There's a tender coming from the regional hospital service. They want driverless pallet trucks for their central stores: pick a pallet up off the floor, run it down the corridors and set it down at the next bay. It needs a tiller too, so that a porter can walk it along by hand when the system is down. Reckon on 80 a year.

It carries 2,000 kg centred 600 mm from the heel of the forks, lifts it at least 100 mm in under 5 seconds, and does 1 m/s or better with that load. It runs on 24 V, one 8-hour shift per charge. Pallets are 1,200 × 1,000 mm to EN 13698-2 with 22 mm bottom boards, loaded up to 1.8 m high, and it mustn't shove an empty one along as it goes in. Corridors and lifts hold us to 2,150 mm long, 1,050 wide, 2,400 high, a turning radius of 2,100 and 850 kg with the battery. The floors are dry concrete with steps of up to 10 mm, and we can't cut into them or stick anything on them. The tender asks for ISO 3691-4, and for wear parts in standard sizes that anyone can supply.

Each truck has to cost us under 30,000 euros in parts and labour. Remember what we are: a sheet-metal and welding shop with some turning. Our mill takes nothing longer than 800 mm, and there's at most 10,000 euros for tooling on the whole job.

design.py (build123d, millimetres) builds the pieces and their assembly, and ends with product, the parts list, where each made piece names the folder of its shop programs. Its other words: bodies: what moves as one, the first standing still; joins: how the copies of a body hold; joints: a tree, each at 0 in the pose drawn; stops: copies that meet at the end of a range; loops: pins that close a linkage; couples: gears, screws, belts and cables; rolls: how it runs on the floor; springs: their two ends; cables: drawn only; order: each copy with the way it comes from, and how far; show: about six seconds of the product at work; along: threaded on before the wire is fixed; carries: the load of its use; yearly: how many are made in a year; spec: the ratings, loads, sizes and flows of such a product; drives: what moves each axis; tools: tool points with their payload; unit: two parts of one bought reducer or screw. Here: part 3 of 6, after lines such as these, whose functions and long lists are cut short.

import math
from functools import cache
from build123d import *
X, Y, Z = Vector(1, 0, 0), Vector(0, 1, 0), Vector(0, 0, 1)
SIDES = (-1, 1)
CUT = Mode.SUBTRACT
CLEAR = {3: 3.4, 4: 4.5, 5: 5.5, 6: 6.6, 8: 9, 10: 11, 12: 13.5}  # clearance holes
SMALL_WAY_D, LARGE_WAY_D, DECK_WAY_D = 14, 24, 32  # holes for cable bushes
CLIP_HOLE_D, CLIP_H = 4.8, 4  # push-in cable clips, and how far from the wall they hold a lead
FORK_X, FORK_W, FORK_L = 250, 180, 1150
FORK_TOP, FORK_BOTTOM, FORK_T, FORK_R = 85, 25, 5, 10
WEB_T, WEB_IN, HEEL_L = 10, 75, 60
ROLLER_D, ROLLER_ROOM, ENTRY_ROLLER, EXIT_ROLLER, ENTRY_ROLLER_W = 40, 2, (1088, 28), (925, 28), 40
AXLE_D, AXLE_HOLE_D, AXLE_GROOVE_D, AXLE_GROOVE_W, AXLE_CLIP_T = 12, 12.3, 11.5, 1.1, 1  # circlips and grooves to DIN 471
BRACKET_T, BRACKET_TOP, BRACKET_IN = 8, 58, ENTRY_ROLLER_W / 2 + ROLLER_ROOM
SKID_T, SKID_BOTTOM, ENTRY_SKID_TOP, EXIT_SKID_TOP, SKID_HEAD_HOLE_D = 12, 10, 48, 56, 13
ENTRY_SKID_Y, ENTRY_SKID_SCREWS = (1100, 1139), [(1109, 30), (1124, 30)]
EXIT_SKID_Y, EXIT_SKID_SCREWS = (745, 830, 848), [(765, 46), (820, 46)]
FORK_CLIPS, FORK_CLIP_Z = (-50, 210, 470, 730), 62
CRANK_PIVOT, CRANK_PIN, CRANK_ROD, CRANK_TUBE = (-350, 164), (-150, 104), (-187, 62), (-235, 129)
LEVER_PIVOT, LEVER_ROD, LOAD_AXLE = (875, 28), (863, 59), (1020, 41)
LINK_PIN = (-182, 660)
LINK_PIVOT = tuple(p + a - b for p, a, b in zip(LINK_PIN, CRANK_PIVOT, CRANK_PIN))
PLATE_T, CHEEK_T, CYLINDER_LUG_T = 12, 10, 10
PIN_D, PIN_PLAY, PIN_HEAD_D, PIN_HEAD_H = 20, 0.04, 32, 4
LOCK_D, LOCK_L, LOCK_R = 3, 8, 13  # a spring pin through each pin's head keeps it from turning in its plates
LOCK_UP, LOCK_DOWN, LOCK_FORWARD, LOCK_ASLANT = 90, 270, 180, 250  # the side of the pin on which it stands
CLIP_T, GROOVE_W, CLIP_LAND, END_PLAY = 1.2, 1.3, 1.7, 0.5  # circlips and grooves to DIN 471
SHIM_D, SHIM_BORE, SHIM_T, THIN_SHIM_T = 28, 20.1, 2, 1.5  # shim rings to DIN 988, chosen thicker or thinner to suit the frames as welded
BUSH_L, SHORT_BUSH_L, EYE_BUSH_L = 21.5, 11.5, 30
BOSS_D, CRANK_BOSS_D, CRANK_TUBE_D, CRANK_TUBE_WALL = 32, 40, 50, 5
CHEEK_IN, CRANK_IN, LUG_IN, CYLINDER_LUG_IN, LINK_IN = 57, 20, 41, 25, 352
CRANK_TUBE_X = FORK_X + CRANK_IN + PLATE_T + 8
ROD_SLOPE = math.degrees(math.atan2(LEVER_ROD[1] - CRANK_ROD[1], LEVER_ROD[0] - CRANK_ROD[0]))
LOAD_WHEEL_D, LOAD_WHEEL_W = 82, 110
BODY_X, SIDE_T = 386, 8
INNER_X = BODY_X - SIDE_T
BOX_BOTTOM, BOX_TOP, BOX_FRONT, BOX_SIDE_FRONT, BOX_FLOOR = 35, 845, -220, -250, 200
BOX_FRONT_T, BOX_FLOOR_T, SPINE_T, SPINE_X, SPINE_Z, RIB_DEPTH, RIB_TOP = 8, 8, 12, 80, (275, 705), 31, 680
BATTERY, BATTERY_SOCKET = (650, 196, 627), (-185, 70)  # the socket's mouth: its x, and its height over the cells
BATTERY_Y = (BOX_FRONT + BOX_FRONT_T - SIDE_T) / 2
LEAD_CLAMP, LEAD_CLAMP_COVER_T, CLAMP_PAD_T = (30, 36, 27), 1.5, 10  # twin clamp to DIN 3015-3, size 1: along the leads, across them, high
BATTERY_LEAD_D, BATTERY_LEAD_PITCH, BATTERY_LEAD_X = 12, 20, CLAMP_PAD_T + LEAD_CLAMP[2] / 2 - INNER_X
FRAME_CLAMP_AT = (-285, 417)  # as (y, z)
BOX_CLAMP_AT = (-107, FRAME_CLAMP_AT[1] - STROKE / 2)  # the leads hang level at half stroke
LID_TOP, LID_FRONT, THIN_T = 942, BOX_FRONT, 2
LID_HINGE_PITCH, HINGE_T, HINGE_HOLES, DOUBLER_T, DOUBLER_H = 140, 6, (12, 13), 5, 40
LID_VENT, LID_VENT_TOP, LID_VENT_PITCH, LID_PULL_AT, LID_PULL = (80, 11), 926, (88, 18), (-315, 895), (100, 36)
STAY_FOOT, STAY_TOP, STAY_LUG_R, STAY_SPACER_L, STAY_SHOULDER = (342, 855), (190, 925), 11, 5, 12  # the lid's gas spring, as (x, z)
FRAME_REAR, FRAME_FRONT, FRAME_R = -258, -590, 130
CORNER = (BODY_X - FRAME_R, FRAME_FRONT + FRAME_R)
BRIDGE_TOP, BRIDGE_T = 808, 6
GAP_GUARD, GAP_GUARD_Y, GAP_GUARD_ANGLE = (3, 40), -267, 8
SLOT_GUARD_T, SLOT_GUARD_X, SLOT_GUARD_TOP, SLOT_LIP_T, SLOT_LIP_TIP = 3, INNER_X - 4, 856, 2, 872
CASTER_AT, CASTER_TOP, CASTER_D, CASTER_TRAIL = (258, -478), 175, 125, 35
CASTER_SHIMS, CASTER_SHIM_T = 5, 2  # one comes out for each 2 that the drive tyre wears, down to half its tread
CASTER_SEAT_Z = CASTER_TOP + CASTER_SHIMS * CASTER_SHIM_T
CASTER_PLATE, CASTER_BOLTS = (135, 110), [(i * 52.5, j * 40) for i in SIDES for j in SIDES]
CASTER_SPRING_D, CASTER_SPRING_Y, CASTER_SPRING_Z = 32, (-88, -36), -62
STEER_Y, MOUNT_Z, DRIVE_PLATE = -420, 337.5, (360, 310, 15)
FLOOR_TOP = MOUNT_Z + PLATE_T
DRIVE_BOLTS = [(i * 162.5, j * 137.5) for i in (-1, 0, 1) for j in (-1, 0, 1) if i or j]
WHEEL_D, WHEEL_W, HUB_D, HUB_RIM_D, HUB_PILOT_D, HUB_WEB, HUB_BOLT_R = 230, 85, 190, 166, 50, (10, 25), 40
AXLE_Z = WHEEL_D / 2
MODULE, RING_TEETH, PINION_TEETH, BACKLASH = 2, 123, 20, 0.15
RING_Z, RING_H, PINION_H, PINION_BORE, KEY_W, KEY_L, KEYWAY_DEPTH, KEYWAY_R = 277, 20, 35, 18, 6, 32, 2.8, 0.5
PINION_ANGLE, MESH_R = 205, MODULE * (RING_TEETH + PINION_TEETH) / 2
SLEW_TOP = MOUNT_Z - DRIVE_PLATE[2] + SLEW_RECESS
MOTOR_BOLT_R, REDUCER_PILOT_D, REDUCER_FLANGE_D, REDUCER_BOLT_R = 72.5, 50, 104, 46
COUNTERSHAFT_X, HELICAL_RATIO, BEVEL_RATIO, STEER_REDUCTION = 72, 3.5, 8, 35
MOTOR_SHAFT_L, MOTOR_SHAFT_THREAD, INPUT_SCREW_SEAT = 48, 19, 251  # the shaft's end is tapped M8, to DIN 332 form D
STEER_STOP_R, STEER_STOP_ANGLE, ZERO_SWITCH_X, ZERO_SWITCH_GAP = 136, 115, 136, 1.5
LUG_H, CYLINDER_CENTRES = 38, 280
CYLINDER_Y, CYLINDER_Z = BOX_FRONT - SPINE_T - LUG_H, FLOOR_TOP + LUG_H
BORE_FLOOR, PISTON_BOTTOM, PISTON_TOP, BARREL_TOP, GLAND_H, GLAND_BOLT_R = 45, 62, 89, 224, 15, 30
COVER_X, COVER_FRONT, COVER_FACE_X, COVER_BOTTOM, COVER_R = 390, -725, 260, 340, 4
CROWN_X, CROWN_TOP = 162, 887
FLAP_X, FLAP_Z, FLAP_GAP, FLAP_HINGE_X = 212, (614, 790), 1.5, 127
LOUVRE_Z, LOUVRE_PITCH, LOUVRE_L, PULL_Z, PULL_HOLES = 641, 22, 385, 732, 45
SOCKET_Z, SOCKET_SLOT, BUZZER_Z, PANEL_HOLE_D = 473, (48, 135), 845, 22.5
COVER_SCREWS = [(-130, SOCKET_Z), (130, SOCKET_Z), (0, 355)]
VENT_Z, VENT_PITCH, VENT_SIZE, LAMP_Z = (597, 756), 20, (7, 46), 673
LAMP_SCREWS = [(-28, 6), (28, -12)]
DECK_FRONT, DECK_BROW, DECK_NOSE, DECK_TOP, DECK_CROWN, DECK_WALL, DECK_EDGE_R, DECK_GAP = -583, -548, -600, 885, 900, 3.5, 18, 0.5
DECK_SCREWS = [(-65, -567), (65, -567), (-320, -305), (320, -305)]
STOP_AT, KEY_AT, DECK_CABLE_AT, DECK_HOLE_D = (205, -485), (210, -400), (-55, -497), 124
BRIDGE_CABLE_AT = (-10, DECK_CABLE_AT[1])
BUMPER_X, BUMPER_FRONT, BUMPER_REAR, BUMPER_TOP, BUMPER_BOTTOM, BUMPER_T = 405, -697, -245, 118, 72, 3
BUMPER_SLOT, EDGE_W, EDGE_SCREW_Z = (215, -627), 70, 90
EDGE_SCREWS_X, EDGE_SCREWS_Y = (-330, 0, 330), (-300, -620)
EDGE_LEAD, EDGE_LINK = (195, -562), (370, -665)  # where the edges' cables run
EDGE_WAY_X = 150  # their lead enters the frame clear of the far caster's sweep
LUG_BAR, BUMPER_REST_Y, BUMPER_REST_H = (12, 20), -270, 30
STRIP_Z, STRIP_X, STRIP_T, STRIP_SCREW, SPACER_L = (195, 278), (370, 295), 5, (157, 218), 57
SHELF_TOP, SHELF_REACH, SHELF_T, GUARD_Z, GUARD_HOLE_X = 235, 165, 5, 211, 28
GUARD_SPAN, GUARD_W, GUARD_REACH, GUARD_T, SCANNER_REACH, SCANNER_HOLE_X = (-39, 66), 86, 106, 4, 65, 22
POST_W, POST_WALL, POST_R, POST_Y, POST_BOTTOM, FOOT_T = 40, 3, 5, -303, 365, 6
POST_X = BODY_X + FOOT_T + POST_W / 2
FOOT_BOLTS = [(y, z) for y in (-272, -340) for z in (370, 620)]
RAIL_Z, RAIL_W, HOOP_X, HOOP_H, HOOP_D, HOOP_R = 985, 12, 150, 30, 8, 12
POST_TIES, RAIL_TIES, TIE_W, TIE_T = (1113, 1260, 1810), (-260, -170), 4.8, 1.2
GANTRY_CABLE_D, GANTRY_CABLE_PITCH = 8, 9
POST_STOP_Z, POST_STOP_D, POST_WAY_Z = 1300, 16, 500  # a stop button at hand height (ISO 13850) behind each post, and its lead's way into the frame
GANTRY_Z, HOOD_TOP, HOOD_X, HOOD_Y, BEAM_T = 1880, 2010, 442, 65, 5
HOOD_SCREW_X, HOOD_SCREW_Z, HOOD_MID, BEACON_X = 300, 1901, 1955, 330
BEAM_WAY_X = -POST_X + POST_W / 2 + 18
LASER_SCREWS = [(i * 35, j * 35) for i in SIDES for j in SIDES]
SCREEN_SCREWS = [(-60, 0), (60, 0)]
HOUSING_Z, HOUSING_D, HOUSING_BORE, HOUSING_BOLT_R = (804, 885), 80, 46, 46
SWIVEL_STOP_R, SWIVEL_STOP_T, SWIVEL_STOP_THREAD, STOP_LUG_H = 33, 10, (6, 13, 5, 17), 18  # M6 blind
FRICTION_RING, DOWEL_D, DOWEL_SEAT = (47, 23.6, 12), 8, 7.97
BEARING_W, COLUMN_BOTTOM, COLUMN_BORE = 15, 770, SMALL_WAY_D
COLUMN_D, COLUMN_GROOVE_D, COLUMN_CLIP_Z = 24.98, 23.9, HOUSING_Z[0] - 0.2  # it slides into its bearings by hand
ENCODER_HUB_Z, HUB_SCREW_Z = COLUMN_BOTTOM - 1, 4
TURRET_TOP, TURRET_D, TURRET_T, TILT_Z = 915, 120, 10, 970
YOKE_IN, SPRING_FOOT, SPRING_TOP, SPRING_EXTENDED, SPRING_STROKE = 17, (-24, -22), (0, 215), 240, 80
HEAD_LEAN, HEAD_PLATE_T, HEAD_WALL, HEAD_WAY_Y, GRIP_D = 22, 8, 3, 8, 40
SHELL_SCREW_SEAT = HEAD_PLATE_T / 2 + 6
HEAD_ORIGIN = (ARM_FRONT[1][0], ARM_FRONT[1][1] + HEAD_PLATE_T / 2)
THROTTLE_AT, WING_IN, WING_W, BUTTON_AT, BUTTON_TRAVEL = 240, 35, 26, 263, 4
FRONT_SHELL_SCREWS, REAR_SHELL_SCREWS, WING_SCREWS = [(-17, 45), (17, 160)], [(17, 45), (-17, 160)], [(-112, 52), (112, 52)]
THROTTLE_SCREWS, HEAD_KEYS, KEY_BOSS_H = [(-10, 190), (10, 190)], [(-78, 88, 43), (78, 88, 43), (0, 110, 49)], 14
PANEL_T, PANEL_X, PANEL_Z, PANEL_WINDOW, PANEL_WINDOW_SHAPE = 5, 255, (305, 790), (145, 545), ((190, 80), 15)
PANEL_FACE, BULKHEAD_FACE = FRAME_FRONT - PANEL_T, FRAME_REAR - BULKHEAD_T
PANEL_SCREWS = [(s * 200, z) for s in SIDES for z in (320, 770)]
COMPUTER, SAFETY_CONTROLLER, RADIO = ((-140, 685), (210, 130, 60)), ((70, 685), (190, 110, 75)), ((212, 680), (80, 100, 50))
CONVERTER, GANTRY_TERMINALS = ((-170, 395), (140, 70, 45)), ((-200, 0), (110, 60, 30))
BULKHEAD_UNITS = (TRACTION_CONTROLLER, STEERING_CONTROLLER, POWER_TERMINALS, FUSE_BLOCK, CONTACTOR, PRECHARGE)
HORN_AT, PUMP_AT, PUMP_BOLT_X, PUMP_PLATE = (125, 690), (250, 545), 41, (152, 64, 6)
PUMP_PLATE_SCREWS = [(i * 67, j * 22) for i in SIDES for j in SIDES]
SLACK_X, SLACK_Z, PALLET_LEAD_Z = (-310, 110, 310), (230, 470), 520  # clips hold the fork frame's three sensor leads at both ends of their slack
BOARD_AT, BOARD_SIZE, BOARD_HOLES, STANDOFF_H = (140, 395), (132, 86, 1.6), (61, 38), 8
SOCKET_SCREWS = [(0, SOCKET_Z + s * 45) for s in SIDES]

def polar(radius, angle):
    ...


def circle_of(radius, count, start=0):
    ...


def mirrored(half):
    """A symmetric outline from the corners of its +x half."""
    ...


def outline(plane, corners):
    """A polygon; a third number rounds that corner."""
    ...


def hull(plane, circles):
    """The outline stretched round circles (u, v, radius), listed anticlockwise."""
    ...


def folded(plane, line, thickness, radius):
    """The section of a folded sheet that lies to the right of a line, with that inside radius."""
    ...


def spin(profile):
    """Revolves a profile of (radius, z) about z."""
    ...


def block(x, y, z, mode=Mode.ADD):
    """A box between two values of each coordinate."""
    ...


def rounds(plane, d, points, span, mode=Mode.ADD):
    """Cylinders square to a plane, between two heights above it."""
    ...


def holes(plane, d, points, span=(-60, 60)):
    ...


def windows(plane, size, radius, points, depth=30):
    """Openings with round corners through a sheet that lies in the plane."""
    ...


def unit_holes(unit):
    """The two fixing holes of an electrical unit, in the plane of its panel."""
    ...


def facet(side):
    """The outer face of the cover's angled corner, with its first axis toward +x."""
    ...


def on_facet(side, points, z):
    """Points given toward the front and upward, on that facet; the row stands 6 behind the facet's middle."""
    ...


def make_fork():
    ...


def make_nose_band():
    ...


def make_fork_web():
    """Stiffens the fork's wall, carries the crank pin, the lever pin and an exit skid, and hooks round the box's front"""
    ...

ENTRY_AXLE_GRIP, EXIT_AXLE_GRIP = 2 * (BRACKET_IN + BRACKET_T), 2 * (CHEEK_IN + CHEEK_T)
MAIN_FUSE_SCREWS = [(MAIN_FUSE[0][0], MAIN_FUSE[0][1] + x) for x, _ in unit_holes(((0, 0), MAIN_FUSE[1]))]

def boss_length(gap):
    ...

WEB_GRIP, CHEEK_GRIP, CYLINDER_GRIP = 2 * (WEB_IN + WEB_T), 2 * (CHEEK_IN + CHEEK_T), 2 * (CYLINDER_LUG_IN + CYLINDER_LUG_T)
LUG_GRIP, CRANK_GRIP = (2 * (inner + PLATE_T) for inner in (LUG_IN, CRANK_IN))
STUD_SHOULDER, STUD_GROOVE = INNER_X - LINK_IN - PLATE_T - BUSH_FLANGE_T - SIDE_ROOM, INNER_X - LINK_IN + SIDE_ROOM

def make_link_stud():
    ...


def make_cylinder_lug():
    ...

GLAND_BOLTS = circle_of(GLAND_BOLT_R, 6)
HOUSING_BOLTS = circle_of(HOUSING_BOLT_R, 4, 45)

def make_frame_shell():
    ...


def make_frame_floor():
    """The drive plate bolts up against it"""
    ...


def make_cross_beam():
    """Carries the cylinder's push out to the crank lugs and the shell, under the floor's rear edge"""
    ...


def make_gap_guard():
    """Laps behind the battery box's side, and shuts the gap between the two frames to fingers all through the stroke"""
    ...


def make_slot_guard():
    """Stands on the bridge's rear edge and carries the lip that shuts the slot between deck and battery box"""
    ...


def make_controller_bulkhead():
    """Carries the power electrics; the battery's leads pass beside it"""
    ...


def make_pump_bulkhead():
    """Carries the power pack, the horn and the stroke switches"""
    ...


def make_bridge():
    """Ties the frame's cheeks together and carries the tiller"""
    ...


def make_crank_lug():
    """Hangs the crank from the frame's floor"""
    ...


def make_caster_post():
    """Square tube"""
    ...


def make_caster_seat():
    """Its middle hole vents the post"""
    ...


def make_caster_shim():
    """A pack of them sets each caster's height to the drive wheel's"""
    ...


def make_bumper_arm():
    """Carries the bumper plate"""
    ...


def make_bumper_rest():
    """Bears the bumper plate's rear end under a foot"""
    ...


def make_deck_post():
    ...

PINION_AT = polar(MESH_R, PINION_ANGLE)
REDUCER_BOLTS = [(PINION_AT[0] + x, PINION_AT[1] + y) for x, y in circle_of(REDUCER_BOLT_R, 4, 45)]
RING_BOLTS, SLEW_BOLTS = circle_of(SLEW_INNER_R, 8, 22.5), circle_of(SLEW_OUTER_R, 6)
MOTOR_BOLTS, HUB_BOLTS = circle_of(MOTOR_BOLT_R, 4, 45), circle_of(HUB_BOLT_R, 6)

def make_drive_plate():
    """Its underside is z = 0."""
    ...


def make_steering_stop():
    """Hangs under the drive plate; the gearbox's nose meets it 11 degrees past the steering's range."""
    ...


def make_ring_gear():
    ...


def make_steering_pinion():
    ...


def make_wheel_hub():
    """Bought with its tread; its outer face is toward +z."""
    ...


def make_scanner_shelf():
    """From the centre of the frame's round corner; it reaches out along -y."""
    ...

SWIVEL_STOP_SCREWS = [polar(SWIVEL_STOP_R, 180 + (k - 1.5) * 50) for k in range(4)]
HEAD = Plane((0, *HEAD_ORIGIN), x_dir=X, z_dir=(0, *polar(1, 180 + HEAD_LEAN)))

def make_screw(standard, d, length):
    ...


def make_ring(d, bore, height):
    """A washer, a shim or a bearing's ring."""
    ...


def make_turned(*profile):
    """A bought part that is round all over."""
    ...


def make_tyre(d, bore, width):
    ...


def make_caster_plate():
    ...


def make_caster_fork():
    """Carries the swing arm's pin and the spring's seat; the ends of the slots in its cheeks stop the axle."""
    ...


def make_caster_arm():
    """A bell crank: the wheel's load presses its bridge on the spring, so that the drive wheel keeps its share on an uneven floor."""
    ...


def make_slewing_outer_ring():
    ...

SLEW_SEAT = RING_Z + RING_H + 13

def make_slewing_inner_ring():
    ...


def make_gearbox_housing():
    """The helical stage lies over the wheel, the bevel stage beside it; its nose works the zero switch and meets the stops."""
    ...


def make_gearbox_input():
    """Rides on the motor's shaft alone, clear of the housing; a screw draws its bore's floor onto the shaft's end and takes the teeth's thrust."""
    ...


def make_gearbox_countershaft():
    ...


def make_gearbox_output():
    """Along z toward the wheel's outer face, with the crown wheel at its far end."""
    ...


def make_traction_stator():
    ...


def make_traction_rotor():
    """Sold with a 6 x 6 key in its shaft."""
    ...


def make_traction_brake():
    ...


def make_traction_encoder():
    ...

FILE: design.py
PINION_Z = RING_Z + RING_H + 3 - PINION_H


def make_steering_reducer():
    """Its long nose holds the front taper roller bearing right over the pinion."""
    nose, pilot, flange = PINION_Z + PINION_H + 1 - MOUNT_Z, REDUCER_PILOT_D / 2 - 0.03, REDUCER_FLANGE_D / 2
    with BuildPart() as part:
        spin([(12.55, nose), (pilot - 1, nose), (pilot, nose + 1), (pilot, 0), (flange, 0), (flange, 8), (40, 8), (40, 94), (7.1, 94), (7.1, 71), (32.5, 71), (32.5, 19), (12.55, 19)])
        holes(Plane.XY, CLEAR[6], circle_of(REDUCER_BOLT_R, 4, 45))
    return part.part


def make_reducer_output():
    low, high, shaft = PINION_Z - MOUNT_Z + 0.5, PINION_Z + PINION_H - MOUNT_Z, PINION_BORE / 2 - 0.005
    with BuildPart() as part:
        spin([(3, low), (shaft, low), (shaft, high), (12.5, high), (12.5, 19.2), (32, 19.2), (32, 60), (0, 60), (0, low + 16), (3, low + 16)])
        block((PINION_BORE / 2 - 3.5, PINION_BORE), (-KEY_W / 2, KEY_W / 2), (low + 1, low + 1 + KEY_L), CUT)
    return part.part


def make_pinion_key():
    with BuildPart() as part:
        block((PINION_BORE / 2 - 3.5, PINION_BORE / 2 + 2.5), (-KEY_W / 2, KEY_W / 2), (1.5, 1.5 + KEY_L))
        chamfer(part.edges().filter_by(Axis.Z), 0.3)
    return part.part


def make_steering_stator():
    """Its brake and its encoder stand over the rotor."""
    with BuildPart() as part:
        with BuildSketch(Plane.XY.offset(94)):
            RectangleRounded(60, 60, 8)
        extrude(amount=129)
        holes(Plane.XY, 14.2, [(0, 0)], (94, 102))
        holes(Plane.XY, 35, [(0, 0)], (102, 170))
    return part.part


def make_steering_rotor():
    return make_turned((0, 60.5), (7, 60.5), (7, 103), (17, 103), (17, 169), (0, 169))


def make_battery():
    """With a lifting ear at each end, and its socket over the cells."""
    width, depth, height = BATTERY
    mouth, level = BATTERY_SOCKET[0], height + BATTERY_SOCKET[1]
    cells = [((i - 2.5) * 104, s * 48) for i in range(6) for s in SIDES]
    with BuildPart() as part:
        block((-width / 2, width / 2), (-depth / 2, depth / 2), (0, height))
        rounds(Plane.XY, 30, cells, (height, height + 14))
        for x, y in cells:
            if x < 250:
                block((x + 28, x + 76), (y - 10, y + 10), (height, height + 9))
        for side in SIDES:
            block((side * width / 2, side * (width / 2 - 4)), (-28, 28), (height, height + 48))
        holes(Plane.YZ, 25, [(0, height + 24)], (-width, width))
        block((mouth + 35, mouth + 75), (-20, 20), (height, level))
        block((mouth, mouth + 80), (-28, 28), (level - 13, level + 13))
        block((mouth, mouth + 25), (-24, 24), (level - 9, level + 9), CUT)
        block((mouth, mouth + 25), (-2, 2), (level + 4, level + 9))
    return part.part


def make_battery_plug():
    """Its slot takes the socket's rib, so that it goes in one way round only."""
    with BuildPart() as part:
        block((-55, 0), (-28, 28), (-13, 13))
        block((0, 25), (-24.02, 24.02), (-9.02, 9.02))
        block((0, 25), (-2.3, 2.3), (3.7, 10), CUT)
    return part.part


@cache
def make_unit(unit, plug=True, fins=0):
    """An electrical unit on its base plate, with its plugs along its lower edge."""
    width, height, depth = unit[1]
    with BuildPart() as part:
        block((-width / 2, width / 2), (-height / 2, height / 2), (0, 3))
        with BuildSketch():
            RectangleRounded(width - 26, height, 4)
        extrude(amount=depth)
        for k in range(fins):
            x = (k - (fins - 1) / 2) * 12
            block((x - 3.5, x + 3.5), (-height / 2, height / 2), (depth - 8, depth), CUT)
        if plug:
            block((17 - width / 2, width / 2 - 17), (-height / 2 - 10, -height / 2), (depth / 2 - 10, depth / 2 + 10))
        holes(Plane.XY, CLEAR[5], [(s * (width / 2 - 6), 0) for s in SIDES], (0, 3))
    return part.part


def make_charge_socket():
    with BuildPart() as part:
        block((-26, 26), (-70, 70), (0, 122))
        holes(Plane.XY, 14, [(0, -14), (0, 14)], (95, 122))
        block((-12, 12), (-58, -48), (122, 127))
        holes(Plane.XY, 5, [(0, z - SOCKET_Z) for _, z in SOCKET_SCREWS], (0, 14))
    return part.part


def make_pump_unit():
    """Motor and contactor above the manifold, the tank below it, the relief valve and the lowering valve's coil in front."""
    with BuildPart() as part:
        rounds(Plane.XY, 112, [(0, -66)], (28, 188))
        rounds(Plane.XY, 116, [(0, -66)], (-28, -178))
        fillet(part.edges().group_by(Axis.Z)[-1] + part.edges().group_by(Axis.Z)[0], 12)
        block((-50, -90), (-91, -41), (60, 120))
        block((-58, 58), (0, -128), (-28, 28))
        rounds(Plane.XZ, 36, [(20, 0)], (128, 172))
        rounds(Plane.XZ, 19, [(-30, 0)], (128, 150))
        rounds(Plane.YZ, 16, [(-75, 0)], (-58, -76))
        holes(Plane.XZ, 10, [(s * PUMP_BOLT_X, 0) for s in SIDES], (0, 20))
    return part.part


def make_horn():
    with BuildPart() as part:
        spin([(0, 0), (40, 0), (40, 18, 5), (22, 24), (22, 30), (0, 30)])
        block((-9, 9), (-64, 0), (0, 3))
        holes(Plane.XY, CLEAR[5], [(0, -55)])
    return part.part


@cache
def make_proximity_switch(reach, d=12, tail=16):
    """Threaded all along, with its lock nut on z = 0 and its face that far below."""
    with BuildPart() as part:
        rounds(Plane.XY, d, [(0, 0)], (-reach, tail))
        with BuildSketch():
            RegularPolygon(d / 2 + 2.5, 6, major_radius=False)
        extrude(amount=4)
    return part.part


def make_cable_clip():
    """Pushed into a hole; the lead lies along x."""
    with BuildPart() as part:
        rounds(Plane.YZ, 7.6, [(0, CLIP_H)], (-5, 5))
        block((-5, 5), (-3.8, 3.8), (0, CLIP_H))
        holes(Plane.YZ, 4, [(0, CLIP_H)])
        rounds(Plane.XY, CLIP_HOLE_D + 0.15, [(0, 0)], (0, -5))
    return part.part


def make_lead_clamp_half():
    """From the face at which the two halves meet; the leads lie along x."""
    with BuildPart() as part:
        with BuildSketch():
            RectangleRounded(*LEAD_CLAMP[:2], 3)
        extrude(amount=LEAD_CLAMP[2] / 2)
        holes(Plane.YZ, BATTERY_LEAD_D, mirrored([(BATTERY_LEAD_PITCH / 2, 0)]))
        holes(Plane.XY, CLEAR[6], [(0, 0)])
    return part.part


def make_lead_clamp_cover():
    with BuildPart() as part:
        with BuildSketch():
            RectangleRounded(*LEAD_CLAMP[:2], 3)
            Circle(CLEAR[6] / 2, mode=CUT)
        extrude(amount=LEAD_CLAMP_COVER_T)
    return part.part

def make_slot_lip():
    """Pushed onto the slot guard; its lip is bent up along the battery box, and follows it as the box swings 9 away during the lift."""
    front, rear, top = FRAME_REAR, FRAME_REAR + SLOT_GUARD_T, SLOT_GUARD_TOP
    with BuildPart() as part:
        block((-SLOT_GUARD_X, SLOT_GUARD_X), (front - SLOT_LIP_T, rear + SLOT_LIP_T), (top - 12, top + SLOT_LIP_T))
        extrude(folded(Plane.YZ, [(BOX_FRONT + 0.2, SLOT_LIP_TIP), (BOX_FRONT + 0.2, top + 2), (rear, top - 1)], SLOT_LIP_T, 4), SLOT_GUARD_X, both=True)
        block((-SLOT_GUARD_X, SLOT_GUARD_X), (front + 0.1, rear - 0.1), (top - 12, top), CUT)
    return part.part


def make_tie(circles):
    """A cable tie drawn tight round circles (u, v, radius), with its head beside the last of them."""
    u, v, radius = circles[-1]
    with BuildPart() as part:
        extrude(hull(Plane.XY, [(*centre, r + TIE_T) for *centre, r in circles]), TIE_W / 2, both=True)
        block((u + radius, u + radius + 6), (v - 3, v + 3), (-4, 4))
        extrude(hull(Plane.XY, circles), TIE_W, both=True, mode=CUT)
    return part.part


def make_post_tie():
    corner, cable = POST_W / 2 - POST_R, (POST_W + GANTRY_CABLE_D) / 2
    return make_tie([*[(i * corner, j * corner, POST_R) for i, j in ((1, 1), (-1, 1), (-1, -1), (1, -1))], *[(cable, s * GANTRY_CABLE_PITCH / 2, GANTRY_CABLE_D / 2) for s in SIDES]])


RAIL_CABLES = (RAIL_W + GANTRY_CABLE_D + GANTRY_CABLE_PITCH) / 2  # from the rail's middle to that of the two cables before it


def make_rail_tie():
    corner = RAIL_W / 2 - 0.1
    return make_tie([*[(i * corner, j * corner, 0.15) for i, j in ((1, 1), (-1, 1), (-1, -1), (1, -1))], (RAIL_CABLES + GANTRY_CABLE_PITCH / 2, 0, GANTRY_CABLE_D / 2)])


def make_window_trim():
    (width, height), radius = PANEL_WINDOW_SHAPE
    with BuildPart() as part:
        for grow, depth in ((4, 1.5), (0.3, -PANEL_T - 2)):
            with BuildSketch():
                RectangleRounded(width + 2 * grow, height + 2 * grow, radius + grow)
            extrude(amount=depth)
        windows(Plane.XY, (width - 3, height - 3), radius - 1.5, [(0, 0)])
    return part.part


def make_blanking_plug():
    r = LARGE_WAY_D / 2
    return make_turned((0, 0), (r - 2, 0), (r - 2, -8), (r - 0.3, -8), (r + 0.3, -7), (r + 0.3, 0), (r + 2, 0), (r + 2, 1), (0, 1))


def make_lid_pull():
    """A pocket for four fingers; a barb on each long wall catches behind the sheet."""
    width, height = LID_PULL
    with BuildPart() as part:
        for grow, depth in ((4, 1.5), (-0.15, -18)):
            with BuildSketch():
                RectangleRounded(width + 2 * grow, height + 2 * grow, 6 + grow)
            extrude(amount=depth)
        for side in SIDES:
            extrude(outline(Plane.YZ, [(side * (height / 2 - 1), -THIN_T - 0.1), (side * (height / 2 + 0.5), -THIN_T - 0.1), (side * (height / 2 - 1), -THIN_T - 8)]), 10, both=True)
        windows(Plane.XY, (width - 3.3, height - 3.3), 4.35, [(0, 0)], 16.5)
    return part.part


def make_stay_screw():
    """From the end of its shoulder."""
    with BuildPart() as part:
        spin([(0, -11), (2.5, -11), (3, -10.5), (3, 0), (3.99, 0), (3.99, STAY_SHOULDER), (6.5, STAY_SHOULDER), (6.5, STAY_SHOULDER + 5.5), (0, STAY_SHOULDER + 5.5)])
        with BuildSketch(Plane.XY.offset(STAY_SHOULDER + 5.5)):
            RegularPolygon(2, 6, major_radius=False)
        extrude(amount=-3.3, mode=CUT)
    return part.part


def make_post_stop_button():
    return make_turned((0, -26), (7, -26), (7, -10), (POST_STOP_D / 2, -10), (POST_STOP_D / 2, 0), (11, 0), (11, 4), (8, 4), (8, 9), (15, 9), (15, 17, 5), (0, 20))


def make_tube_plug():
    bore = CRANK_TUBE_D / 2 - CRANK_TUBE_WALL
    return make_turned((0, 0), (bore - 3, 0), (bore - 3, -14), (bore - 1, -14), (bore + 0.4, -11), (bore + 0.4, 0), (CRANK_TUBE_D / 2, 0), (CRANK_TUBE_D / 2, 3, 1), (0, 3))


def make_cable_bush(d, length):
    return make_turned((d / 2 - 1.25, 1.5), (d / 2 - 1.25, -length), (d / 2 - 0.3, -length), (d / 2 + 0.3, 1 - length), (d / 2 + 0.3, 0), (d / 2 + 2, 0), (d / 2 + 2, 1.5))


def make_panel_part(*head):
    """A button or lamp for a 22 mm hole."""
    return make_turned((0, -36), (10, -36), (10, -16), (11, -16), (11, 0), *head)


def make_scanner_body():
    with BuildPart() as part:
        with BuildSketch():
            RectangleRounded(70, 70, 10)
        extrude(amount=56)
        fillet(part.edges().group_by(Axis.Z)[-1], 4)
        holes(Plane.XY, 4, mirrored([(SCANNER_HOLE_X, 0)]), (0, 10))
        for side in SIDES:
            holes(Plane.YZ, 12, [(-8, 22)], (side * 33, side * 35))
    return part.part


def make_navigation_laser():
    with BuildPart() as part:
        with BuildSketch():
            RectangleRounded(106, 106, 14)
        extrude(amount=72)
        holes(Plane.XY, 5, LASER_SCREWS, (0, 12))
    return part.part


def make_screen():
    with BuildPart() as part:
        with BuildSketch():
            RectangleRounded(170, 92, 6)
        extrude(amount=24)
        block((-72, 72), (-36, 36), (23, 24), CUT)
        holes(Plane.XY, 4, SCREEN_SCREWS, (0, 10))
    return part.part


def make_turn_lamp(side):
    with BuildPart() as part:
        extrude(outline(Plane.XY, on_facet(side, [(-48, 52, 5), (48, 5, 10), (48, -41, 6), (-48, -19, 5)], 0)), 11)
        fillet(part.edges().group_by(Axis.Z)[-1], 4)
        holes(Plane.XY, 4, on_facet(side, LAMP_SCREWS, 0), (0, 9.5))
    return part.part


def make_flap_pull():
    with BuildPart() as part:
        with BuildSketch():
            RectangleRounded(124, 24, 5)
        extrude(amount=9)
        fillet(part.edges().group_by(Axis.Z)[-1], 2)
        block((-34, 34), (3, 12), (0, 6), CUT)
        holes(Plane.XY, 4, mirrored([(PULL_HOLES, 0)]), (0, 7))
    return part.part


@cache
def make_hinge_leaf(side):
    """About the hinge's pin, along x; the fixed leaf (-1) has the outer knuckles."""
    points = [(k * HINGE_HOLES[0], side * HINGE_HOLES[1]) for k in SIDES]
    with BuildPart() as part:
        block((-20, 20), (side * 6.3, side * 21), (-HINGE_T, 0))
        for span in [(-20, -10.1), (10.1, 20)] if side < 0 else [(-10, 10)]:
            rounds(Plane.YZ, 11.6, [(0, 0)], span)
            block(span, (0, side * 7), (-HINGE_T, 0))
        rounds(Plane.YZ, 5 + 0.1 * (side > 0), [(0, 0)], (-20, 20), Mode.ADD if side < 0 else CUT)
        holes(Plane.XY, CLEAR[4], points)
        holes(Plane.XY, 8.4, points, (-3, 0))
    return part.part


def edge_section(plane, face, way):
    """The contact edge's hollow profile, standing out from a face of the bumper plate."""
    low, high = BUMPER_BOTTOM, BUMPER_TOP - 2
    outer = [(0, low), (0, high), (30, high, 20), (EDGE_W, high - 20, 8), (EDGE_W, low, 10)]
    inner = [(16, low + 5), (16, high - 5), (29, high - 5), (EDGE_W - 5, high - 23), (EDGE_W - 5, low + 5)]
    return [outline(plane, [(face + way * d, *rest) for d, *rest in corners]) for corners in (outer, inner)]


def make_front_edge():
    outer, inner = edge_section(Plane.YZ, BUMPER_FRONT, -1)
    with BuildPart() as part:
        extrude(outer, BUMPER_X + EDGE_W, both=True)
        extrude(inner, BUMPER_X, both=True, mode=CUT)
        for side in SIDES:
            split(bisect_by=Plane((side * BUMPER_X, BUMPER_FRONT, 0), z_dir=(-side, -1, 0)))
        holes(Plane.XZ.offset(-BUMPER_FRONT), 6, [(x, EDGE_SCREW_Z) for x in EDGE_SCREWS_X], (0, 12))
    return part.part


def make_side_edge(side):
    outer, inner = edge_section(Plane.XZ.offset(-BUMPER_REAR), side * BUMPER_X, side)
    with BuildPart() as part:
        extrude(outer, BUMPER_REAR - BUMPER_FRONT + EDGE_W)
        extrude(inner.moved(Pos(0, -4, 0)), BUMPER_REAR - BUMPER_FRONT - 4, mode=CUT)
        split(bisect_by=Plane((side * BUMPER_X, BUMPER_FRONT, 0), z_dir=(side, 1, 0)))
        holes(Plane.YZ, 6, [(y, EDGE_SCREW_Z) for y in EDGE_SCREWS_Y], (side * BUMPER_X, side * (BUMPER_X + 12)))
    return part.part


def make_encoder_hub():
    """From its lower end, which stands out of the encoder and takes a set screw."""
    with BuildPart() as part:
        spin([(COLUMN_D / 2, 0), (17.5, 0), (17.5, 29), (COLUMN_D / 2, 29)])
        holes(Plane.XZ, 4, [(0, HUB_SCREW_Z)], (0, 20))
    return part.part


def make_tiller_encoder():
    with BuildPart() as part:
        spin([(17.6, 0), (32, 0), (32, -26), (17.6, -26)])
        block((-49, 49), (-8, 8), (0, -3))
        holes(Plane.XY, 35.2, [(0, 0)])
        holes(Plane.XY, CLEAR[4], [(s * 42, 0) for s in SIDES])
    return part.part


SPRING_L = math.dist(SPRING_FOOT, SPRING_TOP)


def make_gas_spring_rod():
    with BuildPart() as part:
        rounds(Plane.YZ, 16, [(0, 0)], (-5, 5))
        rounds(Plane.XY, 8, [(0, 0)], (0, 130))
        rounds(Plane.XY, 12, [(0, 0)], (122, 130))
        holes(Plane.YZ, DOWEL_D + 0.1, [(0, 0)])
    return part.part


def make_gas_spring_tube():
    """The rod's piston meets its end at the full length."""
    end = 122 + SPRING_L - SPRING_EXTENDED
    with BuildPart() as part:
        spin([(4.05, 85), (9, 85), (9, SPRING_L - 16), (4, SPRING_L - 12), (4, SPRING_L), (0, SPRING_L), (0, 210), (6.05, 210), (6.05, end), (4.05, end)])
        rounds(Plane.YZ, 16, [(0, SPRING_L)], (-5, 5))
        holes(Plane.YZ, DOWEL_D + 0.1, [(0, SPRING_L)])
    return part.part


def make_throttle_case():
    with BuildPart() as part:
        block((-20, 20), (205, 257), (-16, 16))
        block((-17, 17), (182, 205), (HEAD_PLATE_T / 2, HEAD_PLATE_T / 2 + 4))
        holes(Plane.XY, CLEAR[4], THROTTLE_SCREWS)
        holes(Plane.YZ, 8.1, [(THROTTLE_AT, 0)])
        holes(Plane.YZ, 11, [(THROTTLE_AT, 0)], (-10.1, 10.1))
        holes(Plane.XZ, 10.1, [(0, 0)], (-250, -257))
        holes(Plane.XZ, 14, [(0, 0)], (BUTTON_TRAVEL - 251, -253))
    return part.part


def make_throttle_shaft():
    half = WING_IN + WING_W - 6
    with BuildPart() as part:
        rounds(Plane.YZ, 8, [(0, 0)], (-half, half))
        rounds(Plane.YZ, 10.5, [(0, 0)], (-10, 10))
        for side in SIDES:
            block((side * (WING_IN - 1), side * half), (3, 5), (-5, 5), CUT)
            holes(Plane.YZ, 3, [(0, 0)], (side * (half - 10), side * half))
    return part.part


def make_belly_plunger():
    return make_turned((0, 251), (6.8, 251), (6.8, 253), (5, 253), (5, BUTTON_AT + 14), (0, BUTTON_AT + 14))


# Where the copies lie

def aim(point, way, x_dir=None):
    """The place at a point whose z runs that way."""
    return Plane(point, x_dir=x_dir, z_dir=way).location


def upon(plane, points, height=0, way=1):
    """Places at points of a plane, a height above it, looking up or down."""
    return [plane.location * Pos(u, v, height) * Rot(0 if way > 0 else 180, 0, 0) for u, v in points]


def pairs(centre, inner, thickness):
    """The places of two plates that stand to both sides of each fork's middle."""
    return [Pos(s * centre + x, 0, 0) for s in SIDES for x in (-inner - thickness, inner)]


def across(point):
    """The places on a crosswise axis in the middle of each fork."""
    return [aim((s * FORK_X, *point), X) for s in SIDES]


def bushes(point, gap):
    return both_sides(point, boss_length(gap) / 2)


def pins(point, grip, way, lock):
    """Each looks with its x to its spring pin."""
    return [aim((s * (FORK_X + way * grip / 2), *point), s * way * X, (0, *polar(1, lock))) for s in SIDES]


def along(places, depth):
    """The places this far down each pin from its head, looking toward its end."""
    return [place * Pos(0, 0, -depth) * Rot(180, 0, 0) for place in places]


def both_sides(point, distance):
    """The places on a crosswise axis this far from each fork's middle, looking away from it."""
    return [aim((s * FORK_X + k * distance, *point), k * X) for s in SIDES for k in SIDES]


def front_plane(y):
    """Looks toward the front, with its axes along x and z."""
    return Plane.XZ.offset(-y)


DRIVE = Plane((0, STEER_Y, 0), X, Z)
ARM = Pos(0, STEER_Y, TILT_Z)
HEAD_FRAME = Plane(ARM * HEAD.location)
WHEEL = aim((0, STEER_Y, AXLE_Z), -X, Y)
PINION = Pos(PINION_AT[0], STEER_Y + PINION_AT[1], 0)
PINION_TURN = Rot(0, 0, PINION_ANGLE + 180 + 180 / PINION_TEETH + PINION_ANGLE * RING_TEETH / PINION_TEETH)
CYLINDER = Pos(0, CYLINDER_Y, CYLINDER_Z)
RAM_PIN = (CYLINDER_Y, CYLINDER_Z + CYLINDER_CENTRES)
RODS = [Pos(s * FORK_X, *CRANK_ROD) * Rot(ROD_SLOPE - 90, 0, 0) for s in SIDES]
CASTERS = [Pos(s * CASTER_AT[0], CASTER_AT[1], CASTER_TOP) for s in SIDES]
CASTER_SEATS = [caster * Pos(0, 0, CASTER_SEAT_Z - CASTER_TOP) for caster in CASTERS]
GAS_SPRING = ARM * aim((0, *SPRING_FOOT), Vector(0, *SPRING_TOP) - Vector(0, *SPRING_FOOT), X)
SHELVES = [Pos(s * CORNER[0], CORNER[1], 0) * Rot(0, 0, s * 45) for s in SIDES]
GUARDS = [shelf * Pos(0, -SHELF_REACH, GUARD_Z) * Rot(0, 180, 0) for shelf in SHELVES]  # both scanners hang upside down, to see a body that lies on the floor
SCANNERS = [guard * Pos(0, -SCANNER_REACH, GUARD_SPAN[0] + GUARD_T) for guard in GUARDS]
HOOD = Pos(0, POST_Y, 0)
HOOD_ROOF, HOOD_FACE = Plane((0, POST_Y, HOOD_TOP), X, Z), Plane((0, POST_Y - HOOD_Y, HOOD_MID), X, -Y)
BEAM = Plane((0, POST_Y, GANTRY_Z + BEAM_T), X, Z)
PANEL, BULKHEAD, COVER, CROWN = front_plane(PANEL_FACE), front_plane(BULKHEAD_FACE), front_plane(COVER_FRONT), Plane.XY.offset(DECK_CROWN)
PUMP_FACE = BULKHEAD_FACE - PUMP_PLATE[2]
PUMP = Pos(PUMP_AT[0], PUMP_FACE, PUMP_AT[1])
BOARD = upon(PANEL, [BOARD_AT], STANDOFF_H)[0]
BOARD_POINTS = [(BOARD_AT[0] + i * BOARD_HOLES[0], BOARD_AT[1] + j * BOARD_HOLES[1]) for i in SIDES for j in SIDES]
HINGES = [*[aim((BODY_X + HINGE_T, (LID_FRONT + s * LID_HINGE_PITCH) / 2, BOX_TOP), X, Y) for s in SIDES], *upon(COVER, [(s * FLAP_HINGE_X, FLAP_Z[0]) for s in SIDES], HINGE_T)]
STAY_FACE = BOX_FRONT + 2 * BOX_FRONT_T
STAY_ENDS = [Vector(x, STAY_FACE + STAY_SPACER_L + STAY_SHOULDER / 2, z) for x, z in (STAY_FOOT, STAY_TOP)]
STAY, STAY_L = aim(STAY_ENDS[0], STAY_ENDS[1] - STAY_ENDS[0], Y), math.dist(STAY_FOOT, STAY_TOP)
STAY_SCREWS = [aim((x, STAY_FACE + STAY_SPACER_L, z), Y) for x, z in (STAY_FOOT, STAY_TOP)]
STOP_BUTTON, POST_STOP_BUTTONS = upon(CROWN, [STOP_AT])[0], [aim((s * POST_X, POST_Y + POST_W / 2, POST_STOP_Z), Y) for s in SIDES]
KEY_SWITCH, BUZZER, BEACONS = upon(CROWN, [KEY_AT])[0], upon(COVER, [(0, BUZZER_Z)])[0], upon(HOOD_ROOF, [(s * BEACON_X, 0) for s in SIDES])
PANEL_NUTS = [place * Pos(0, 0, -wall) * Rot(180, 0, 0) for place, wall in zip([KEY_SWITCH, STOP_BUTTON, *BEACONS, BUZZER], [DECK_WALL] * 2 + [THIN_T] * 3)]
WINGS = [HEAD_FRAME.location * aim((s * WING_IN, THROTTLE_AT, 0), s * X, -s * Z) for s in SIDES]
REAR_SHELL = HEAD_FRAME.location * Rot(0, 180, 0)
KEYS = [REAR_SHELL * Pos(*key) for key in HEAD_KEYS]
STUDS = [aim((s * INNER_X, *point), s * X) for point in (LINK_PIVOT, LINK_PIN) for s in SIDES]
BUSHES = [*bushes(CRANK_PIVOT, LUG_IN), *bushes(CRANK_PIN, WEB_IN), *bushes(LEVER_PIVOT, WEB_IN), *bushes(LEVER_ROD, CHEEK_IN)]
SHORT_BUSHES = [*[aim((s * (LINK_IN + PLATE_T), *point), s * X) for s in SIDES for point in (LINK_PIVOT, LINK_PIN)],
                *[ARM * aim((s * (YOKE_IN + PLATE_T), 0, 0), s * X) for s in SIDES]]
EYE_BUSHES = [aim((-EYE_BUSH_L / 2, *point), X) for point in ((CYLINDER_Y, CYLINDER_Z), RAM_PIN)]
CRANK_PINS, ROD_PINS = pins(CRANK_PIVOT, LUG_GRIP, -1, LOCK_UP), pins(CRANK_ROD, CRANK_GRIP, -1, LOCK_UP)
WEB_PINS = [*pins(CRANK_PIN, WEB_GRIP, -1, LOCK_UP), *pins(LEVER_PIVOT, WEB_GRIP, 1, LOCK_UP)]
LEVER_PINS = [*pins(LEVER_ROD, CHEEK_GRIP, 1, LOCK_ASLANT), *pins(LOAD_AXLE, CHEEK_GRIP, 1, LOCK_FORWARD)]
CYLINDER_PINS = [aim((-CYLINDER_GRIP / 2, *point), -X, lock) for point, lock in (((CYLINDER_Y, CYLINDER_Z), -Z), (RAM_PIN, Y), ((STEER_Y, TILT_Z), Z))]
LOCKS = [pin * Pos(LOCK_R, 0, PIN_HEAD_H - LOCK_L) for pin in (*CRANK_PINS, *ROD_PINS, *WEB_PINS, *LEVER_PINS, *CYLINDER_PINS)]
PIN_GRIPS = [(CRANK_PINS, LUG_GRIP), (ROD_PINS, CRANK_GRIP), (WEB_PINS, WEB_GRIP), (LEVER_PINS, CHEEK_GRIP), (CYLINDER_PINS, CYLINDER_GRIP)]
CLIP_SHIMS = [place for places, grip in PIN_GRIPS for place in along(places, grip)]
CLIPS = [place * Pos(0, 0, (GROOVE_W - CLIP_T) / 2) for place in (*[shim * Pos(0, 0, THIN_SHIM_T + END_PLAY) for shim in CLIP_SHIMS], *along(STUDS, STUD_GROOVE))]
PIVOTS = [(CRANK_PIVOT, LUG_IN), (CRANK_PIN, WEB_IN), (LEVER_PIVOT, WEB_IN), (LEVER_ROD, CHEEK_IN), (CRANK_ROD, CRANK_IN)]
PIVOT_SHIMS = [place for point, gap in PIVOTS for place in both_sides(point, gap - SHIM_T)]
LINK_SHIMS = [*along(STUDS, STUD_SHOULDER), *along(STUDS, STUD_GROOVE - SHIM_T)]
SKID_SLEEVES = [place for point in ENTRY_SKID_SCREWS for place in both_sides(point, BRACKET_IN + BRACKET_T)]
AXLE_CLIPS = [place for point, grip in ((ENTRY_ROLLER, ENTRY_AXLE_GRIP), (EXIT_ROLLER, EXIT_AXLE_GRIP)) for place in both_sides(point, grip / 2 + END_PLAY + (AXLE_GROOVE_W - AXLE_CLIP_T) / 2)]
ROLLER_SHIMS = [place for point, gap in ((ENTRY_ROLLER, BRACKET_IN), (EXIT_ROLLER, CHEEK_IN)) for place in both_sides(point, gap - THIN_SHIM_T)]
WHEEL_BEARINGS = both_sides(LOAD_AXLE, LOAD_WHEEL_W / 2 - 14)
CLAMP_PADS = [aim((-INNER_X, *point), X, Y) for point in (FRAME_CLAMP_AT, BOX_CLAMP_AT)]
CLAMP_COVERS = [pad * Pos(0, 0, CLAMP_PAD_T + LEAD_CLAMP[2]) for pad in CLAMP_PADS]
LARGE_WAYS = [*upon(Plane.XY, [STOP_AT, KEY_AT, BRIDGE_CABLE_AT], BRIDGE_TOP), *upon(BEAM, [(BEAM_WAY_X, 0)])]
SMALL_WAYS = [*upon(front_plane(FRAME_FRONT), [(EDGE_WAY_X, EDGE_SCREW_Z)]), *upon(Plane.XY, [EDGE_LEAD], FLOOR_TOP), *upon(DRIVE, [(0, 0)], TURRET_TOP), ARM * Pos(0, HEAD_WAY_Y, HEAD_ORIGIN[1] + HEAD_PLATE_T / 2),
              *[guard * aim((0, -GUARD_T, 0), -Y) for guard in GUARDS], *[aim((s * INNER_X, POST_Y, POST_WAY_Z), -s * X) for s in SIDES],
              *upon(BULKHEAD, [(SLACK_X[1], PALLET_LEAD_Z)]), *[aim((s * (BODY_X + FOOT_T), POST_Y, POST_WAY_Z), -s * X) for s in SIDES]]
CABLE_CLIPS = [*[aim((s * (FORK_X + WEB_IN), y, FORK_CLIP_Z), -s * X, Y) for s in SIDES for y in FORK_CLIPS],
               *[aim((x, BOX_FRONT, SLACK_Z[0]), -Y, Z) for x in SLACK_X], *[aim((x, FRAME_REAR, SLACK_Z[1]), Y, Z) for x in SLACK_X]]
TIP_SEAT = FORK_L - FORK_T - 0.6  # where a tip sensor's lock nut meets the round band
BOX_WALL = front_plane(-SIDE_T)
TUBE_ENDS = [aim((s * CRANK_TUBE_X, *CRANK_TUBE), s * X) for s in SIDES]
BATTERY_PLUG = Pos(BATTERY_SOCKET[0], BATTERY_Y, BOX_FLOOR + BOX_FLOOR_T + BATTERY[2] + BATTERY_SOCKET[1])
TILLER_BEARINGS = [aim((0, STEER_Y, HOUSING_Z[0] + BEARING_W), -Z), aim((0, STEER_Y, HOUSING_Z[1] - BEARING_W), Z)]


def under_leaves(height, turn=0):
    """Places at the hinges' holes: the lid's fixed leaves, its moving ones, then the flap's."""
    return [hinge * Pos(k * HINGE_HOLES[0], side * HINGE_HOLES[1], height) * Rot(turn, 0, 0) for two in (HINGES[:2], HINGES[2:]) for side in SIDES for hinge in two for k in SIDES]


CLINCH_NUTS = under_leaves(-HINGE_T - THIN_T, 180)[8:]

# Each set of screws: standard, thread, length and places
SCREWS = {
    "Drive bolt": ("ISO4762", 12, 30, upon(DRIVE, DRIVE_BOLTS, MOUNT_Z - DRIVE_PLATE[2], -1)),
    "Slewing bolt": ("ISO4762", 8, 30, upon(DRIVE, SLEW_BOLTS, MOUNT_Z)),
    "Ring gear bolt": ("ISO4762", 8, 45, upon(DRIVE, RING_BOLTS, SLEW_SEAT)),
    "Motor bolt": ("ISO4762", 8, 25, upon(DRIVE, MOTOR_BOLTS, MOUNT_Z + 12)),
    "Input pinion screw": ("ISO4762", 8, 55, upon(DRIVE, [(0, 0)], INPUT_SCREW_SEAT, -1)),
    "Reducer screw": ("ISO4762", 6, 20, upon(DRIVE, REDUCER_BOLTS, MOUNT_Z + 8)),
    "Pinion screw": ("ISO4762", 6, 16, upon(DRIVE, [PINION_AT], PINION_Z - 2, -1)),
    "Wheel bolt": ("ISO4762", 10, 25, upon(Plane(WHEEL), HUB_BOLTS, HUB_WEB[1])),
    "Caster bolt": ("ISO4762", 10, 30, [p for caster in CASTERS for p in upon(Plane(caster), CASTER_BOLTS, -6, -1)]),
    "Gland screw": ("ISO4762", 5, 25, upon(Plane(CYLINDER), GLAND_BOLTS, BARREL_TOP + GLAND_H)),
    "Pump bolt": ("ISO4762", 10, 20, upon(BULKHEAD, [(PUMP_AT[0] + s * PUMP_BOLT_X, PUMP_AT[1]) for s in SIDES], 0, -1)),
    "Pump plate screw": ("ISO4762", 6, 12, upon(BULKHEAD, [(PUMP_AT[0] + x, PUMP_AT[1] + z) for x, z in PUMP_PLATE_SCREWS], PUMP_PLATE[2])),
    "Entry skid screw": ("ISO7380", 6, 20, [p for point in ENTRY_SKID_SCREWS for p in both_sides(point, BRACKET_IN + BRACKET_T + SKID_T)]),
    "Exit skid screw": ("ISO7380", 6, 25, [p for point in EXIT_SKID_SCREWS for p in both_sides(point, WEB_IN + WEB_T)]),
    "Lead clamp screw": ("ISO4762", 6, 35, [cover * Pos(0, 0, LEAD_CLAMP_COVER_T) for cover in CLAMP_COVERS]),
    "Fuse screw": ("ISO4762", 5, 10, upon(BOX_WALL, MAIN_FUSE_SCREWS, 3)),
    "Bulkhead screw": ("ISO4762", 5, 8, upon(BULKHEAD, [*[p for unit in BULKHEAD_UNITS for p in unit_holes(unit)], (HORN_AT[0], HORN_AT[1] - 55)], 3)),
    "Unit screw": ("ISO4762", 5, 8, [*upon(PANEL, [p for unit in (COMPUTER, SAFETY_CONTROLLER, RADIO, CONVERTER) for p in unit_holes(unit)], 3), *upon(BEAM, unit_holes(GANTRY_TERMINALS), 3)]),
    "Socket screw": ("ISO4762", 5, 16, upon(PANEL, SOCKET_SCREWS, -PANEL_T, -1)),
    "Board screw": ("ISO4762", 3, 6, upon(PANEL, BOARD_POINTS, STANDOFF_H + BOARD_SIZE[2])),
    "Panel screw": ("ISO4762", 6, 12, upon(PANEL, PANEL_SCREWS)),
    "Housing screw": ("ISO4762", 6, 16, upon(DRIVE, HOUSING_BOLTS, BRIDGE_TOP + 10)),
    "Encoder screw": ("ISO7380", 4, 8, upon(DRIVE, [(s * 42, 0) for s in SIDES], BRIDGE_TOP - BRIDGE_T - 3, -1)),
    "Hub set screw": ("ISO4026", 4, 5, [aim((0, STEER_Y - COLUMN_D / 2 - 5, ENCODER_HUB_Z + HUB_SCREW_Z), -Y)]),
    "Swivel stop screw": ("ISO4762", 6, 20, upon(DRIVE, SWIVEL_STOP_SCREWS, HOUSING_Z[1] + SWIVEL_STOP_T)),
    "Throttle screw": ("ISO7380", 4, 10, upon(HEAD_FRAME, THROTTLE_SCREWS, HEAD_PLATE_T / 2 + 4)),
    "Shell screw": ("ISO4762", 5, 12, [*upon(HEAD_FRAME, FRONT_SHELL_SCREWS, SHELL_SCREW_SEAT), *upon(HEAD_FRAME, REAR_SHELL_SCREWS, -SHELL_SCREW_SEAT, -1)]),
    "Pod screw": ("TAPPING", 4.2, 19, upon(HEAD_FRAME, WING_SCREWS, 6)),
    "Wing screw": ("ISO7380", 3, 12, [wing * Pos(0, 0, WING_W - 2) for wing in WINGS]),
    "Deck screw": ("ISO7380", 5, 12, upon(Plane.XY, DECK_SCREWS[2:], DECK_TOP + 0.5)),
    "Cover screw": ("ISO7380", 5, 12, [*upon(COVER, COVER_SCREWS), *upon(Plane.XY, DECK_SCREWS[:2], CROWN_TOP)]),
    "Hinge screw": ("ISO7380", 4, 10, under_leaves(-3)),
    "Pull screw": ("ISO7380", 4, 8, upon(COVER, mirrored([(PULL_HOLES, PULL_Z)]), -THIN_T, -1)),
    "Lamp screw": ("ISO7380", 4, 10, [p for s in SIDES for p in upon(facet(s), on_facet(s, LAMP_SCREWS, LAMP_Z), -THIN_T, -1)]),
    "Edge screw": ("ISO7380", 6, 12, [*upon(front_plane(BUMPER_FRONT), [(x, EDGE_SCREW_Z) for x in EDGE_SCREWS_X], -BUMPER_T, -1),
                                      *[aim((s * (BUMPER_X - BUMPER_T), y, EDGE_SCREW_Z), -s * X) for s in SIDES for y in EDGE_SCREWS_Y]]),

    "Bumper bolt": ("ISO4762", 10, 20, upon(Plane.XY, mirrored([BUMPER_SLOT]), BUMPER_TOP + 4)),
    "Strip bolt": ("ISO4762", 8, 70, upon(front_plane(FRAME_FRONT), mirrored([STRIP_SCREW]), SPACER_L + STRIP_T)),
    "Guard screw": ("ISO4762", 5, 10, [guard * aim((s * GUARD_HOLE_X, -GUARD_T, 0), -Y) for guard in GUARDS for s in SIDES]),
    "Scanner screw": ("ISO7380", 4, 10, [p for scanner in SCANNERS for p in upon(Plane(scanner), mirrored([(SCANNER_HOLE_X, 0)]), -GUARD_T, -1)]),
    "Post bolt": ("ISO4762", 8, 14, [aim((s * (BODY_X + FOOT_T), *point), s * X) for s in SIDES for point in FOOT_BOLTS]),
    "Hood screw": ("ISO7380", 5, 8, [aim((s * HOOD_SCREW_X, POST_Y + k * HOOD_Y, HOOD_SCREW_Z), k * Y) for k in SIDES for s in SIDES]),
    "Laser screw": ("ISO4762", 5, 12, upon(HOOD_ROOF, LASER_SCREWS, -THIN_T, -1)),
    "Screen screw": ("ISO7380", 4, 10, upon(HOOD_FACE, SCREEN_SCREWS, -THIN_T, -1)),
}


def placed(shape, places):
    return [place * shape for place in places]


def screws(name):
    return placed(make_screw(*SCREWS[name][:3]), SCREWS[name][3])


if __name__ == "__main__":
    assembly = Compound(children=[
        make_frame_shell(),  # Frame shell-1
        Pos(0, 0, MOUNT_Z) * make_frame_floor(),  # Frame floor-1
        Pos(0, STEER_Y + DRIVE_PLATE[1] / 2 + 1, MOUNT_Z) * make_cross_beam(),  # Cross beam-1
        Pos(0, FRAME_REAR, 0) * make_controller_bulkhead(),  # Controller bulkhead-1
        Pos(0, FRAME_REAR, 0) * make_pump_bulkhead(),  # Pump bulkhead-1
        make_bridge(),  # Bridge-1
        *placed(make_gap_guard(), [Pos(s * INNER_X, GAP_GUARD_Y, 0) * Rot(0, 0, s * GAP_GUARD_ANGLE) * Pos(-s * GAP_GUARD[0] / 2, 0, 0) for s in SIDES]),  # Gap guard
        Pos(0, FRAME_REAR, 0) * make_slot_guard(),  # Slot guard-1
        make_slot_lip(),  # Slot guard lip-1
        *placed(make_crank_lug(), pairs(FORK_X, LUG_IN, PLATE_T)),  # Crank lug
        *placed(make_caster_post(), [seat * Pos(0, 0, PLATE_T) for seat in CASTER_SEATS]),  # Caster post
        *placed(make_caster_seat(), CASTER_SEATS),  # Caster seat
        *placed(make_caster_shim(), [caster * Pos(0, 0, k * CASTER_SHIM_T) for caster in CASTERS for k in range(CASTER_SHIMS)]),  # Caster shim
        *placed(make_bumper_arm(), [Pos(s * BUMPER_SLOT[0], 0, BUMPER_TOP - BUMPER_T) for s in SIDES]),  # Bumper arm
        *placed(make_bumper_rest(), [Pos(s * (BODY_X + LUG_BAR[0] / 2), BUMPER_REST_Y, BUMPER_TOP - BUMPER_T) for s in SIDES]),  # Bumper rest
        *placed(make_scanner_shelf(), SHELVES),  # Scanner shelf
        *placed(make_deck_post(), upon(Plane.XY, DECK_SCREWS, BRIDGE_TOP)),  # Deck post
        *placed(make_link_stud(), STUDS),  # Link stud
        *placed(make_cylinder_lug(), [p * seat for seat in (Pos(0, CYLINDER_Y, FLOOR_TOP), Pos(0, BOX_FRONT - SPINE_T, RAM_PIN[1]) * Rot(90, 0, 0)) for p in pairs(0, CYLINDER_LUG_IN, CYLINDER_LUG_T)[:2]]),  # Cylinder lug
        *placed(make_caster_plate(), CASTERS),  # Caster plate
        *placed(make_caster_fork(), CASTERS),  # Caster fork
        *placed(make_caster_arm(), CASTERS),  # Caster arm
        *placed(make_ring(CASTER_SPRING_D, CASTER_SPRING_D / 2, CASTER_SPRING_Y[1] - CASTER_SPRING_Y[0]), [caster * aim((0, CASTER_SPRING_Y[0], CASTER_SPRING_Z), Y) for caster in CASTERS]),  # Caster spring
        *placed(make_tyre(CASTER_D, 12.1, 50), [aim((s * CASTER_AT[0], CASTER_AT[1] + CASTER_TRAIL, CASTER_D / 2), X) for s in SIDES]),  # Caster wheel
        Pos(0, STEER_Y, MOUNT_Z - DRIVE_PLATE[2]) * make_drive_plate(),  # Drive plate-1
        *placed(make_steering_stop(), [DRIVE.location * Rot(0, 0, s * STEER_STOP_ANGLE) * Pos(STEER_STOP_R, 0, MOUNT_Z - DRIVE_PLATE[2]) for s in SIDES]),  # Steering stop
        Pos(0, STEER_Y, SLEW_TOP) * make_slewing_outer_ring(),  # Slewing bearing outer ring-1
        Pos(0, STEER_Y, 0) * make_slewing_inner_ring(),  # Slewing bearing inner ring-1
        Pos(0, STEER_Y, RING_Z) * make_ring_gear(),  # Ring gear-1
        Pos(0, STEER_Y, 0) * make_gearbox_housing(),  # Gearbox housing-1
        Pos(0, STEER_Y, 0) * make_gearbox_input(),  # Gearbox input pinion-1
        Pos(COUNTERSHAFT_X, STEER_Y, 0) * make_gearbox_countershaft(),  # Gearbox countershaft-1
        WHEEL * make_gearbox_output(),  # Gearbox output shaft-1
        WHEEL * make_wheel_hub(),  # Wheel hub-1
        WHEEL * make_tyre(WHEEL_D, HUB_D, WHEEL_W),  # Drive tyre-1
        Pos(0, STEER_Y, MOUNT_Z) * make_traction_stator(),  # Traction motor stator-1
        Pos(0, STEER_Y, MOUNT_Z) * make_traction_rotor(),  # Traction motor rotor-1
        Pos(0, STEER_Y, MOUNT_Z) * make_traction_brake(),  # Traction brake-1
        Pos(0, STEER_Y, MOUNT_Z) * make_traction_encoder(),  # Traction encoder-1
        PINION * Pos(0, 0, MOUNT_Z) * make_steering_reducer(),  # Steering reducer-1
        PINION * Pos(0, 0, MOUNT_Z) * PINION_TURN * make_reducer_output(),  # Steering reducer output-1
        PINION * Pos(0, 0, MOUNT_Z) * make_steering_stator(),  # Steering motor stator-1
        PINION * Pos(0, 0, MOUNT_Z) * make_steering_rotor(),  # Steering motor rotor-1
        PINION * Pos(0, 0, PINION_Z) * PINION_TURN * make_steering_pinion(),  # Steering pinion-1
        PINION * Pos(0, 0, PINION_Z) * PINION_TURN * make_pinion_key(),  # Pinion key-1
        PINION * Pos(0, 0, PINION_Z - 2) * make_ring(22, 6.6, 2),  # Pinion washer-1
        Pos(ZERO_SWITCH_X, STEER_Y, MOUNT_Z) * make_proximity_switch(MOUNT_Z - RING_Z - ZERO_SWITCH_GAP),  # Steering zero switch-1
        *placed(make_fork(), [Pos(s * FORK_X, 0, 0) for s in SIDES]),  # Fork
        *placed(make_nose_band(), [Pos(s * FORK_X, 0, 0) for s in SIDES]),  # Nose band
        *placed(make_fork_web(), pairs(FORK_X, WEB_IN, WEB_T)),  # Fork web
